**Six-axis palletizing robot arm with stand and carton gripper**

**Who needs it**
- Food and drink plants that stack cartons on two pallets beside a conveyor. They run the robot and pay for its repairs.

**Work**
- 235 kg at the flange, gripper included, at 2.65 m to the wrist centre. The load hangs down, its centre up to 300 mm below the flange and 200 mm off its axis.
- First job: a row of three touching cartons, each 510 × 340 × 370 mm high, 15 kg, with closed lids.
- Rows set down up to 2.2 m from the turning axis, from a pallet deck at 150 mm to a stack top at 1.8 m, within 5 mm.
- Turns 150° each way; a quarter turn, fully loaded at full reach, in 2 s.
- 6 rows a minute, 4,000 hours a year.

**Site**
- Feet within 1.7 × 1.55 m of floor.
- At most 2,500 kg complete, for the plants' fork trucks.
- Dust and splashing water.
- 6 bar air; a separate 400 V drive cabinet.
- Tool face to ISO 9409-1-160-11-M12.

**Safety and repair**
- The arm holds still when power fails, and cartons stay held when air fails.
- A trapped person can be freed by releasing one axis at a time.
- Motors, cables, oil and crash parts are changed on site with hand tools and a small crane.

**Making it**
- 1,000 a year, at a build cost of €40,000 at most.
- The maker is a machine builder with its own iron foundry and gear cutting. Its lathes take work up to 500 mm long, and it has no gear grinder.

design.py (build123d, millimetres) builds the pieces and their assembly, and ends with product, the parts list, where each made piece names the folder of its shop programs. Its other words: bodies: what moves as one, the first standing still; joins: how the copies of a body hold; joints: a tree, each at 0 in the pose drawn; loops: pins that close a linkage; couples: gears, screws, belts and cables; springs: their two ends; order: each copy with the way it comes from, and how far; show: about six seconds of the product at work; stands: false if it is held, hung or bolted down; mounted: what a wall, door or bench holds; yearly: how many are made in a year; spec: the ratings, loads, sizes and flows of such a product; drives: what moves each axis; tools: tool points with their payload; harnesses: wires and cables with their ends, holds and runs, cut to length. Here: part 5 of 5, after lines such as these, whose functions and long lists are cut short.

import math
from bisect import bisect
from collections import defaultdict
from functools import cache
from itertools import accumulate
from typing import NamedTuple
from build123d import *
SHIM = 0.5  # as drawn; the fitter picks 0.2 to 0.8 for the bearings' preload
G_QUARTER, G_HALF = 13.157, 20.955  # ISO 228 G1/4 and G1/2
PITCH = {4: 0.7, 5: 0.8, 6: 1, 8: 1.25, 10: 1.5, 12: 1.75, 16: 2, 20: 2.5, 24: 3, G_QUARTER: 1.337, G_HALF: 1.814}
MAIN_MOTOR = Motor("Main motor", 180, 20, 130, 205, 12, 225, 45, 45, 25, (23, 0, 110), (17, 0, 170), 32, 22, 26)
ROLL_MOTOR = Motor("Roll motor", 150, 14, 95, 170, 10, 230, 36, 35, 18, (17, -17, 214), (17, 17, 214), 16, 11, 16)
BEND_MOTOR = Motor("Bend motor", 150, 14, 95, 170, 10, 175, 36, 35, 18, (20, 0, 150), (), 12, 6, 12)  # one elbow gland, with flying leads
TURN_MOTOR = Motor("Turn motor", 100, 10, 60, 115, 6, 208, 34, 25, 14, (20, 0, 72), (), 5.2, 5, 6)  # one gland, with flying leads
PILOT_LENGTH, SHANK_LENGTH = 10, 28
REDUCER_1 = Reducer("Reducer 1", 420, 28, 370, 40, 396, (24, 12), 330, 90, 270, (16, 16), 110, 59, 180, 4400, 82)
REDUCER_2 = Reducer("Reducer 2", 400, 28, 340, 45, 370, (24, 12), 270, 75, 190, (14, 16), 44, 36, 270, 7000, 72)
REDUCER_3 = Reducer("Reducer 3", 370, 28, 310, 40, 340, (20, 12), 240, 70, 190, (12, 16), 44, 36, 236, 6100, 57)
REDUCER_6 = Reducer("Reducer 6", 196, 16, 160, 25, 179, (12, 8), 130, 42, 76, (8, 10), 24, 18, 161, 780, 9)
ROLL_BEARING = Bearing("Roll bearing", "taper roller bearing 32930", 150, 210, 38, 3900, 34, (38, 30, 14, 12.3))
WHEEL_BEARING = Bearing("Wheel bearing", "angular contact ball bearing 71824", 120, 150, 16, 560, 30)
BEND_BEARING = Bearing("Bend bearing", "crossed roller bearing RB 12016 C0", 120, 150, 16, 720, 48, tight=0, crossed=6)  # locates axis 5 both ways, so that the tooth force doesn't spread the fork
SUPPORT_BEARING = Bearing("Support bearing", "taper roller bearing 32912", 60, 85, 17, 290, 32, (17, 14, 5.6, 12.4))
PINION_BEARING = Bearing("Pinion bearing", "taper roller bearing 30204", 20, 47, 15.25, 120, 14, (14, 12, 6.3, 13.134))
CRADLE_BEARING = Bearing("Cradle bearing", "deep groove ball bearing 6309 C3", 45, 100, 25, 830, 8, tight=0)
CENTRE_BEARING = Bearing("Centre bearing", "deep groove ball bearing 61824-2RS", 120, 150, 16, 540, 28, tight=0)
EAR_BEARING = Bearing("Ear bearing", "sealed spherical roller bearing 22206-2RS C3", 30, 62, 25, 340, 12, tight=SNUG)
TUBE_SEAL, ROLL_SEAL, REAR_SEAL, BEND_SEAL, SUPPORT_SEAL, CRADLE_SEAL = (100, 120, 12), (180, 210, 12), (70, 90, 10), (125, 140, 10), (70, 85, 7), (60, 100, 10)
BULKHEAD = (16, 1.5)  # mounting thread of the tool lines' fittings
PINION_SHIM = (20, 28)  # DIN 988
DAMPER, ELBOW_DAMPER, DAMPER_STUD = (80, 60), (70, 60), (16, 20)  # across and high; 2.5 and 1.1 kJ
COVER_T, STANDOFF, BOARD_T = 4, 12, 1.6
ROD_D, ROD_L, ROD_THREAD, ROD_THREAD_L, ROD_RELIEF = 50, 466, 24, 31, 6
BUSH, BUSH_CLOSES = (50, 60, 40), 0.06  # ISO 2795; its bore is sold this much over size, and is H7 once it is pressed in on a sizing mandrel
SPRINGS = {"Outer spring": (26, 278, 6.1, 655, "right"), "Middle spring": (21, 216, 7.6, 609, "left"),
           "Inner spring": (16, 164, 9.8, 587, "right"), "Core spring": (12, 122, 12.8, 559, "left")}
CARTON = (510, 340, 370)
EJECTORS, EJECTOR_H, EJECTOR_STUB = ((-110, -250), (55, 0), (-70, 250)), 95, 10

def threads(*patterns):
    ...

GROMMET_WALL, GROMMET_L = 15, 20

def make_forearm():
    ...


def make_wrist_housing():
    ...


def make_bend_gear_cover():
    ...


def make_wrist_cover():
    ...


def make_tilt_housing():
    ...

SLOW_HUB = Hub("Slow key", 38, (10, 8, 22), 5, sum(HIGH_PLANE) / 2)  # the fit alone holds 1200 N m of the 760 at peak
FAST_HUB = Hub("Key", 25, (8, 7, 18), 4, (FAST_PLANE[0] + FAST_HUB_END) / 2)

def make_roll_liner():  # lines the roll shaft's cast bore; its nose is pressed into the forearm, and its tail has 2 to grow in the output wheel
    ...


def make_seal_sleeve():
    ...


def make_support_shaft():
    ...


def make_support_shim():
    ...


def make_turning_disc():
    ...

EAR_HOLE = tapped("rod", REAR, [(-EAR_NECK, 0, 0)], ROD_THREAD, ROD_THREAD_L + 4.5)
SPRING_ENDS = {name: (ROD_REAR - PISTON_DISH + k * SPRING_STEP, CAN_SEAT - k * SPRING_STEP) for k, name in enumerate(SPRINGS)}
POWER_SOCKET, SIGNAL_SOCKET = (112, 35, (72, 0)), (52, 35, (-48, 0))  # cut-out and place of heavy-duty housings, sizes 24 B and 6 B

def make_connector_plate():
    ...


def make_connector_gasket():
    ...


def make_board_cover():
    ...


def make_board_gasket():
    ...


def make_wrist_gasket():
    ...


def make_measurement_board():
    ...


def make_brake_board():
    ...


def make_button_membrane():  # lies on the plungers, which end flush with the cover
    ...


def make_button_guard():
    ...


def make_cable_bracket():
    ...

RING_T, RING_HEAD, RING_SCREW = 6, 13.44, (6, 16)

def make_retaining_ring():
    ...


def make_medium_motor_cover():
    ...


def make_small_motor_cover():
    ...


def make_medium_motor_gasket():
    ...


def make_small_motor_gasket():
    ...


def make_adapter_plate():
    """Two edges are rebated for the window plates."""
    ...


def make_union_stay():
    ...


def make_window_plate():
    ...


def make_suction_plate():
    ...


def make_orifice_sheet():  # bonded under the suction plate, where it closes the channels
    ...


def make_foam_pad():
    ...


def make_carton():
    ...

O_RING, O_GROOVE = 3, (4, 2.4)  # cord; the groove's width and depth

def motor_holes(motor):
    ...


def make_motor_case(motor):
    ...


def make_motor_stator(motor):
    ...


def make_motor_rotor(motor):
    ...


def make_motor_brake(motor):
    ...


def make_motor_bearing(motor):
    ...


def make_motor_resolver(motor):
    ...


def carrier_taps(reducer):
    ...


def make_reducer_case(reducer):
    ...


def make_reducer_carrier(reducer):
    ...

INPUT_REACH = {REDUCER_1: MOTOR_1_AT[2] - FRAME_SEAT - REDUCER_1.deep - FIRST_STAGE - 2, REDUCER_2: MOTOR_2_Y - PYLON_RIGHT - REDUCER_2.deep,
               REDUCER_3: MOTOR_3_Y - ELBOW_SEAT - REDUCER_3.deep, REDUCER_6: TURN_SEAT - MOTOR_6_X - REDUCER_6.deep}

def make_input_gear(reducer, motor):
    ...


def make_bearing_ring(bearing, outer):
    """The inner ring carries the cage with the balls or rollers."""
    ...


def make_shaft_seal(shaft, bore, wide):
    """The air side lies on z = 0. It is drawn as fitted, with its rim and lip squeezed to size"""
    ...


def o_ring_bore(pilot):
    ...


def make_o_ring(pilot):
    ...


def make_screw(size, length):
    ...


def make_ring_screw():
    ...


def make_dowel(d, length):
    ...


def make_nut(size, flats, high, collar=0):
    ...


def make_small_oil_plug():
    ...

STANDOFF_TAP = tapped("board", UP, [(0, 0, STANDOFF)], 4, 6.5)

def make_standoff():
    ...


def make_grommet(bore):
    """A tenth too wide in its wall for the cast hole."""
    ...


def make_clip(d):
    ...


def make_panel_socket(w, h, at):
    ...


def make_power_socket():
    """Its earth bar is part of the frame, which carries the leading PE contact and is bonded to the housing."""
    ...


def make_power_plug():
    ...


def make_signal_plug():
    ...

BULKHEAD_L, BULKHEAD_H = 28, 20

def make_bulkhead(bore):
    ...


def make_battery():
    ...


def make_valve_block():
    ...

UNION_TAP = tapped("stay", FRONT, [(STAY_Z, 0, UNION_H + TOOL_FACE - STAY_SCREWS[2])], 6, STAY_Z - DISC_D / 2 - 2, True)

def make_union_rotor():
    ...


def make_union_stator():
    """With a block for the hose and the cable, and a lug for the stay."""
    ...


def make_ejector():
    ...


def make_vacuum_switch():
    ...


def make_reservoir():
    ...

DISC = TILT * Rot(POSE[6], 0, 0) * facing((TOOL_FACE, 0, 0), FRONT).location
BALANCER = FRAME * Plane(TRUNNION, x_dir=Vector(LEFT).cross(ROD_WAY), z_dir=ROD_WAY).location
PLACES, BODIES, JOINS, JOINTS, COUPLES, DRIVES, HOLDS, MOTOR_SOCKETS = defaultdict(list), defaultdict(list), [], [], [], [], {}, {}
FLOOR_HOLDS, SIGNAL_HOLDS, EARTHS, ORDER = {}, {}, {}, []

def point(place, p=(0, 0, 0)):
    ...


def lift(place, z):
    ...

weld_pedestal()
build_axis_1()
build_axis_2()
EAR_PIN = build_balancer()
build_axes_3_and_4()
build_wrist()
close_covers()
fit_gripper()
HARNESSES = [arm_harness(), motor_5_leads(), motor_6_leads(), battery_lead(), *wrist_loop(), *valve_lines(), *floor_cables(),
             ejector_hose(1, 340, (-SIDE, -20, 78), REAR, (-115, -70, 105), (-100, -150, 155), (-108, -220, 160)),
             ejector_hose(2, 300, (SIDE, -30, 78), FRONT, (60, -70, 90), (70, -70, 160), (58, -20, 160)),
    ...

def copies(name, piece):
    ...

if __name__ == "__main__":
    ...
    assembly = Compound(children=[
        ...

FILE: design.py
        *copies("Medium motor gasket", make_medium_motor_gasket()),  # Medium motor gasket
        *copies("Medium motor cover", make_medium_motor_cover()),  # Medium motor cover
        *copies("Screw M10x25", make_screw(10, 25)),  # Screw M10x25
        *copies("Clip 22", make_clip(22)),  # Clip 22
        *copies("Cable bracket", make_cable_bracket()),  # Cable bracket
        *copies("Screw M8x16", make_screw(8, 16)),  # Screw M8x16
        *copies("Lock nut", make_nut(6, 10, 5.2, collar=1.8)),  # Lock nut
        *copies("Forearm", make_forearm()),  # Forearm
        *copies("Roll liner", make_roll_liner()),  # Roll liner
        *copies("Wrist housing", make_wrist_housing()),  # Wrist housing
        *copies("Tilt housing", make_tilt_housing()),  # Tilt housing
        *copies("Reducer 6 case", make_reducer_case(REDUCER_6)),  # Reducer 6 case
        *copies("Reducer 6 carrier", make_reducer_carrier(REDUCER_6)),  # Reducer 6 carrier
        *copies("O-ring 160", make_o_ring(160)),  # O-ring 160
        *copies("Screw M8x30", make_screw(8, 30)),  # Screw M8x30
        *copies("Turning disc", make_turning_disc()),  # Turning disc
        *copies("Small oil plug", make_small_oil_plug()),  # Small oil plug
        *copies("Turn motor case", make_motor_case(TURN_MOTOR)),  # Turn motor case
        *copies("Turn motor rotor", make_motor_rotor(TURN_MOTOR)),  # Turn motor rotor
        *copies("Turn motor stator", make_motor_stator(TURN_MOTOR)),  # Turn motor stator
        *copies("Turn motor brake", make_motor_brake(TURN_MOTOR)),  # Turn motor brake
        *copies("Turn motor resolver", make_motor_resolver(TURN_MOTOR)),  # Turn motor resolver
        *copies("Turn motor bearing", make_motor_bearing(TURN_MOTOR)),  # Turn motor bearing
        *copies("Input gear 6", make_input_gear(REDUCER_6, TURN_MOTOR)),  # Input gear 6
        *copies("O-ring 60", make_o_ring(60)),  # O-ring 60
        *copies("Small motor gasket", make_small_motor_gasket()),  # Small motor gasket
        *copies("Small motor cover", make_small_motor_cover()),  # Small motor cover
        *copies("Bend bearing outer", make_bearing_ring(BEND_BEARING, outer=True)),  # Bend bearing outer
        *copies("Bend bearing inner", make_bearing_ring(BEND_BEARING, outer=False)),  # Bend bearing inner
        *copies("Support bearing outer", make_bearing_ring(SUPPORT_BEARING, outer=True)),  # Support bearing outer
        *copies("Support bearing inner", make_bearing_ring(SUPPORT_BEARING, outer=False)),  # Support bearing inner
        *copies("Support seal", make_shaft_seal(*SUPPORT_SEAL)),  # Support seal
        *copies("Support shim", make_support_shim()),  # Support shim
        *copies("Support shaft", make_support_shaft()),  # Support shaft
        *copies("Screw M8x20", make_screw(8, 20)),  # Screw M8x20
        *copies("Bend seal", make_shaft_seal(*BEND_SEAL)),  # Bend seal
        *copies("Seal sleeve", make_seal_sleeve()),  # Seal sleeve
        *copies("Retaining ring", make_retaining_ring()),  # Retaining ring
        *copies("Ring screw", make_ring_screw()),  # Ring screw
        *copies("Bend gear cover", make_bend_gear_cover()),  # Bend gear cover
        *copies("Bend motor case", make_motor_case(BEND_MOTOR)),  # Bend motor case
        *copies("Bend motor rotor", make_motor_rotor(BEND_MOTOR)),  # Bend motor rotor
        *copies("Bend motor stator", make_motor_stator(BEND_MOTOR)),  # Bend motor stator
        *copies("Bend motor brake", make_motor_brake(BEND_MOTOR)),  # Bend motor brake
        *copies("Bend motor resolver", make_motor_resolver(BEND_MOTOR)),  # Bend motor resolver
        *copies("Bend motor bearing", make_motor_bearing(BEND_MOTOR)),  # Bend motor bearing
        *copies("Clip 8", make_clip(8)),  # Clip 8
        *copies("Clip 12", make_clip(12)),  # Clip 12
        *copies("Air bulkhead", make_bulkhead(bore=6)),  # Air bulkhead
        *copies("Tool socket", make_bulkhead(bore=0)),  # Tool socket
        *copies("Connector gasket", make_connector_gasket()),  # Connector gasket
        *copies("Grommet 28", make_grommet(28)),  # Grommet 28
        *copies("Grommet 16", make_grommet(16)),  # Grommet 16
        *copies("Grommet 12", make_grommet(12)),  # Grommet 12
        *copies("Connector plate", make_connector_plate()),  # Connector plate
        *copies("Power socket", make_power_socket()),  # Power socket
        *copies("Signal socket", make_panel_socket(*SIGNAL_SOCKET)),  # Signal socket
        *copies("Panel nut", make_nut(BULKHEAD[0], 24, 8)),  # Panel nut
        *copies("Power plug", make_power_plug()),  # Power plug
        *copies("Signal plug", make_signal_plug()),  # Signal plug
        *copies("Clip 54", make_clip(54)),  # Clip 54
        *copies("Board gasket", make_board_gasket()),  # Board gasket
        *copies("Board cover", make_board_cover()),  # Board cover
        *copies("Standoff", make_standoff()),  # Standoff
        *copies("Measurement board", make_measurement_board()),  # Measurement board
        *copies("Screw M4x6", make_screw(4, 6)),  # Screw M4x6
        *copies("Brake board", make_brake_board()),  # Brake board
        *copies("Battery", make_battery()),  # Battery
        *copies("Screw M4x8", make_screw(4, 8)),  # Screw M4x8
        *copies("Button membrane", make_button_membrane()),  # Button membrane
        *copies("Button guard", make_button_guard()),  # Button guard
        *copies("Wrist gasket", make_wrist_gasket()),  # Wrist gasket
        *copies("Wrist cover", make_wrist_cover()),  # Wrist cover
        *copies("Dowel 12x80", make_dowel(12, 80)),  # Dowel 12x80
        *copies("Union rotor", make_union_rotor()),  # Union rotor
        *copies("Union stator", make_union_stator()),  # Union stator
        *copies("Union stay", make_union_stay()),  # Union stay
        *copies("Screw M6x10", make_screw(6, 10)),  # Screw M6x10
        *copies("Adapter plate", make_adapter_plate()),  # Adapter plate
        *copies("Window plate", make_window_plate()),  # Window plate
        *copies("Screw M12x80", make_screw(12, 80)),  # Screw M12x80
        *copies("Suction plate", make_suction_plate()),  # Suction plate
        *copies("Orifice sheet", make_orifice_sheet()),  # Orifice sheet
        *copies("Ejector", make_ejector()),  # Ejector
        *copies("Valve block", make_valve_block()),  # Valve block
        *copies("Vacuum switch", make_vacuum_switch()),  # Vacuum switch
        *copies("Reservoir", make_reservoir()),  # Reservoir
        *copies("Foam pad", make_foam_pad()),  # Foam pad
        *copies("Carton", make_carton()),  # Carton
    ])

# ================================================================ product
WHITE, GREEN, IRON, GEAR_STEEL = "#dfe5ea paint", "#9daa9f paint", "ductile iron", "case-hardening steel 16MnCr5"
MADE = [
    ("mild steel S235", GREEN, ["Top plate", "Leg", "Beam", "Side beam", "Cross beam", "Brace", "Foot"]),
    (IRON, WHITE, ["Base", "Frame", "Lower arm", "Arm housing", "Forearm", "Wrist housing", "Tilt housing", "Balancer housing", "Guide sleeve", "Rod ear", "End plate"]),
    (IRON, "cast iron", ["Roll shaft", "Piston"]),
    ("aluminium A356", WHITE, ["Roll gear cover", "Bend gear cover", "Wrist cover", "Large motor cover", "Medium motor cover", "Small motor cover", "Cable cap"]),
    (GEAR_STEEL, "ground steel", ["Output wheel", "Slow pinion", "Slow wheel", "Fast pinion", "Fast wheel", "Motor pinion"]),
    ("alloy steel 42CrMo4", "steel", ["Pull rod", "Ear shaft", "Trunnion pin", "Support shaft", "Seal sleeve", "Cable tube"]),
    ("steel C45", "ground steel", ["Centre tube", "Eccentric sleeve"]),
    ("mild steel S235", "steel", ["Support shim", "Roll shim"]),
    ("alloy steel 42CrMo4", "black paint", list(SPRINGS)),
    ("steel C45", "blackened steel", ["Turning disc"]),
    ("alloy steel 42CrMo4", WHITE, ["Stop pin"]),
    ("mild steel S235", WHITE, ["Connector plate", "Board cover", "Button guard"]),
    ("mild steel S235", "zinc steel", ["Cable bracket", "Union stay", "Zero plate", "Ear spacer"]),
    ("structural steel S355", "zinc steel", ["Retaining ring"]),
    ("acetal (POM)", "black plastic", ["Cable liner", "Tube liner", "Roll liner"]),
    ("aluminium 6061-T6", WHITE, ["End cap", "Cradle cap"]),
    ("aluminium 6061-T6", "aluminium", ["Adapter plate", "Window plate"]),
    ("aluminium 6061-T6", "black anodised aluminium", ["Suction plate"]),
    ("rubber NBR", "black rubber", ["Connector gasket", "Board gasket", "Wrist gasket", "Large motor gasket", "Medium motor gasket", "Small motor gasket", "Button membrane"]),
    ("foam", "black foam", ["Foam pad"]),
    ("FR4", "green plastic", ["Measurement board", "Brake board"]),
    ("galvanised steel DX51D", "zinc steel", ["Cable pan"]),
    ("aluminium 5052-H32", "aluminium", ["Orifice sheet"]),
]


def male(d, length, fine=0):
    return [{"male": True, "d": d, "pitch": fine or PITCH[d], "from": [0, 0, 0], "to": [0, 0, -length]}]


def bought(name, finish, grams, material="steel", **more):
    return {"bought": name, "material": material, "finish": finish, "grams": round(grams), **more}


PIECES = {name: {"folder": name.lower().replace(" ", "_"), "material": material, "finish": finish} for material, finish, names in MADE for name in names}
PIECES["Pull rod"]["threads"] = [{"male": True, "d": ROD_THREAD, "pitch": PITCH[ROD_THREAD], "from": [0, 0, ROD_L + ROD_RELIEF], "to": [0, 0, ROD_L + ROD_THREAD_L]}]
PIECES["Rod ear"]["threads"] = threads(EAR_HOLE)
for unit in (MAIN_MOTOR, ROLL_MOTOR, BEND_MOTOR, TURN_MOTOR):
    sold_as = f"AC servo motor, {unit.frame} mm frame, {unit.torque} N m, 400 V {unit.amps} A, with 24 V spring brake, resolver, PTC and shaft seal"
    for part, finish, share in (("case", WHITE, 0.2), ("stator", "copper", 0.4), ("rotor", "steel", 0.24), ("brake", "blackened steel", 0.11), ("bearing", "ground steel", 0.02), ("resolver", "brass", 0.01)):
        PIECES[f"{unit.name} {part}"] = bought(sold_as, finish, 1000 * unit.kg * share)
    PIECES[unit.name + " case"]["threads"] = threads(motor_holes(unit)[1])
for unit in (REDUCER_1, REDUCER_2, REDUCER_3, REDUCER_6):
    sold_as = f"two-stage cycloidal reducer {unit.flange} mm, {unit.ratio}:1, {unit.rated} N m, with main bearings, output seal and input gear"
    PIECES[unit.name + " case"] = bought(sold_as, "dark grey paint", 360 * unit.kg)
    PIECES[unit.name + " carrier"] = bought(sold_as, "steel", 630 * unit.kg, threads=threads(carrier_taps(unit)))
    PIECES["Input gear " + unit.name[-1]] = bought(sold_as, "ground steel", (1.5 if unit is REDUCER_6 else 5.5) * (INPUT_REACH[unit] + SHANK_LENGTH) + unit.pinion ** 2 / 30)
PIECES["Centre gear"] = bought(PIECES["Reducer 1 case"]["bought"], "ground steel", 8000)
for unit in (CENTRE_BEARING, ROLL_BEARING, WHEEL_BEARING, BEND_BEARING, SUPPORT_BEARING, PINION_BEARING, CRADLE_BEARING, EAR_BEARING):
    for ring, share in zip(("outer", "inner"), (0.4, 0.6) if unit.taper else (0.5, 0.5)):
        PIECES[f"{unit.name} {ring}"] = bought(f"{unit.sold_as}, {unit.bore} x {unit.outside} x {unit.wide}", "ground steel", unit.grams * share, "bearing steel 100Cr6")
for name, size in (("Tube", TUBE_SEAL), ("Roll", ROLL_SEAL), ("Rear", REAR_SEAL), ("Bend", BEND_SEAL), ("Support", SUPPORT_SEAL), ("Cradle", CRADLE_SEAL)):
    PIECES[name + " seal"] = bought("rotary shaft seal {} x {} x {}, type AS, nbr".format(*size), "black rubber", 0.7 * size[1], "rubber")
PIECES["Pinion shim"] = bought("shim ring {} x {} x {}, steel, DIN 988".format(*PINION_SHIM, SHIM), "steel", 1)
for unit in (SLOW_HUB, FAST_HUB):
    PIECES[unit.key] = bought("parallel key DIN6885 A {} x {} x {}, steel C45".format(*unit.size), "steel", math.prod(unit.size) / 140)
for name, size, grams in (("Damper", DAMPER, 520), ("Elbow damper", ELBOW_DAMPER, 410)):
    PIECES[name] = bought("polyurethane rubber buffer {} x {}, 90 Shore A, one stud M{} x {}".format(*size, *DAMPER_STUD), "black rubber", grams, "rubber", threads=male(*DAMPER_STUD))
for name in PLACES:
    kind, _, size = name.partition(" ")
    if kind in ("Screw", "Dowel"):
        PIECES[name] = {"bought": {"Screw": "ISO4762 ", "Dowel": "ISO2338 "}[kind] + size}
    elif kind == "O-ring":
        PIECES[name] = {"bought": f"ORING {o_ring_bore(int(size))}x{O_RING}"}
    elif kind == "Grommet":
        PIECES[name] = bought(f"slit rubber bung for a {size} mm cable and a {int(size) + 2 * GROMMET_WALL} mm hole, nbr", "black rubber", 20 + 1.2 * int(size), "rubber")
    elif kind == "Clip":
        PIECES[name] = bought(f"cable clip for a {size} mm bundle, rubber-lined steel, M6", "zinc steel", int(size))
UNION = "rotary feed-through for an ISO 9409-1-160 flange, one air passage and a slip ring of 8 ways, 60 V 1 A"

PIECES |= {
    "Ring screw": {"bought": "ISO10642 M{}x{}".format(*RING_SCREW)},
    "Set screw": {"bought": "ISO4026 M6x8"},
    "Lock nut": {"bought": "ISO7040 M6"},
    "Panel nut": {"bought": "ISO4035 M16x1.5"},
    "Circlip": bought("bore circlip DIN 472 62 x 2, groove 65 x 2.15", "blackened spring steel", 12, "spring steel"),
    "Base bolt": {"bought": "ISO4017 M24x100"},
    "Base washer": {"bought": "ISO7089 M24"},
    "Standoff": bought(f"self-clinching standoff M4 x {STANDOFF}, blind thread, steel", "zinc steel", 3, threads=threads(STANDOFF_TAP)),
    "Guide bush": bought("sintered bronze bush {} x {} x {}".format(*BUSH), "bronze", 230, "sintered bronze"),
    "Oil plug": bought("magnetic screw plug G1/2 with captive seal, hexagon socket 10", "blackened steel", 46, threads=male(G_HALF, 14)),
    "Small oil plug": bought("magnetic screw plug G1/4 with captive seal, hexagon socket 6", "blackened steel", 18, threads=male(G_QUARTER, 12)),
    "Grease nipple": bought("grease nipple DIN 71412 A, M6", "zinc steel", 3, threads=male(6, 5.5)),
    **{"Power " + half: bought("heavy-duty modular connector, size 24 B, 500 V, 9 crimp contacts of 40 A, 14 of 16 A, and a leading PE for 9 wires", "grey paint", 320, "aluminium") for half in ("socket", "plug")},
    **{"Signal " + half: bought("heavy-duty connector, size 6 B, 250 V, 24 crimp contacts of 10 A", "grey paint", 140, "aluminium") for half in ("socket", "plug")},
    "Air bulkhead": bought("bulkhead push-in fitting M16x1.5 for 8 mm hose", "nickel", 50, "brass", threads=male(BULKHEAD[0], BULKHEAD_L, BULKHEAD[1])),
    "Tool socket": bought("M12 panel feed-through with a socket on each side, 8 pins, 30 V 2 A, mounting thread M16x1.5", "nickel", 40, "brass", threads=male(BULKHEAD[0], BULKHEAD_L, BULKHEAD[1])),
    "Battery": bought("primary lithium battery pack 7.2 V 2.6 Ah with fuse and blocking diode", "blue plastic", 90, "ABS"),
    "Union rotor": bought(UNION, "black anodised aluminium", 3500, "aluminium"),
    "Union stator": bought(UNION, "black anodised aluminium", 1100, "aluminium", threads=threads(UNION_TAP)),
    "Valve block": bought("solenoid valve block 24 V 2 x 2 W: suction valve open at rest, blow-off valve shut at rest, non-return valve at the inlet, pressure switch, three M8 inputs", "#27416b paint", 1500, "aluminium"),
    "Reservoir": bought("air reservoir 2 l, 16 bar, with feet", "steel", 1700, "stainless steel 304"),
    "Vacuum switch": bought("vacuum switch G1/4 with sealing ring, 24 V, PNP, set to -0.2 bar, M8 socket", "nickel", 35, "brass", threads=male(G_QUARTER, 10)),
    "Ejector": bought("vacuum ejector G1/2 with sealing ring, 6 bar, 200 l/min, with a vacuum limiter set to -0.35 bar, a non-return valve that keeps the vacuum when the air fails, and a blow-off port", "dark grey plastic", 220, "aluminium", threads=male(G_HALF, EJECTOR_STUB)),
    "Carton": bought("carton {} x {} x {}, filled".format(*CARTON), "#d3dbe8 paint", 15000, "card", prop=True),
}

product = {
    "name": "Six-axis palletizing robot, 235 kg at 2.65 m",
    "yearly": 1000,
    "pieces": PIECES,
    "bodies": BODIES,
    "joins": JOINS,
    "joints": JOINTS,
    "loops": [EAR_PIN],
    "couples": COUPLES,
    "springs": [{"copy": name + "-1", "from": ["balancer", point(lift(BALANCER, front))], "to": ["pull rod", point(lift(BALANCER, rear))]} for name, (rear, front) in SPRING_ENDS.items()],
    "drives": DRIVES,  # rated is the lesser of what motor and gearing bear; at axis 2 the balancer adds 4.3 kN m as drawn and 8.1 at full stretch, which leaves the drive 6.7 at most, and 5.5 at full stretch
    "tools": [{"on": "Turning disc-1", "at": point(DISC), "payload_kg": 235}],
    # The controller's cabinet is left out. It holds the six servo drives, the fuses of every rail, and the stop button, whose contactors cut drives and brake supply.
    # Its 24 V, 7 Ah battery feeds RELEASE in a power cut.
    # Rails, all from the cabinet through the base's sockets:
    #   U, V, W, PE of each motor, 400 V, by a screened cable from the power socket to the motor's power plug, at stall: motors 1 to 3, 22 A on 4 mm2; motor 4, 11 A on 1.5 mm2; motors 5 and 6, 6 and 5 A on 1 mm2
    #   PE makes first and breaks last, on the frame of the power socket; from its earth bar a core goes to each motor, and 4 mm2 to the earth screws of connector plate, base and lower arm; frame, arm housing, wrist and tilt housing are earthed through their motors
    #   BRAKES, 24 V 4.3 A, and RELEASE, 24 V 0.9 A: power socket to the brake board, and by a diode, or by a button's transistor, on a 0.5 mm2 pair to each motor's signal plug
    #   +24V, fused at 0.5 A, and RS-422: signal socket to the measurement board, which makes 9 V and 3.3 V; the 7.2 V battery keeps it counting turns
    #   TOOL24V, 0.3 A, the outputs for suction and blow-off, and the inputs of the pressure switch and three vacuum switches: tool socket to the wrist and on to the valve block; 6 bar of air beside it
    # Each resolver and PTC goes by a screened cable to the measurement board, which joins the screens to the cabinet's earth and chains the PTCs back to it.
    "harnesses": HARNESSES,
    "order": ORDER,
    "stands": False,
    "mounted": [f"Foot-{k}" for k in range(1, 5)],
    "show": [{"move": {"axis 2": -25, "axis 3": 10, "axis 5": 15}, "seconds": 0.8},
             {"move": {"axis 1": 90, "axis 6": 90}, "seconds": 1.2},
             {"move": {"axis 2": -5, "axis 3": 45, "axis 5": -40}, "seconds": 0.9},
             {"move": {"axis 2": -25, "axis 3": 10, "axis 5": 15, "axis 4": 20}, "seconds": 0.9},
             {"move": {"axis 1": 180, "axis 4": 0, "axis 6": 180}, "seconds": 1.2},
             {"move": {"axis 2": 5, "axis 3": 20, "axis 5": -25}, "seconds": 0.8},
             {"move": {"axis 1": 0, "axis 2": 0, "axis 3": 0, "axis 5": 0, "axis 6": 0}, "seconds": 2}],
    "spec": {"grams": 1250000 + 870000 + 35000},
}
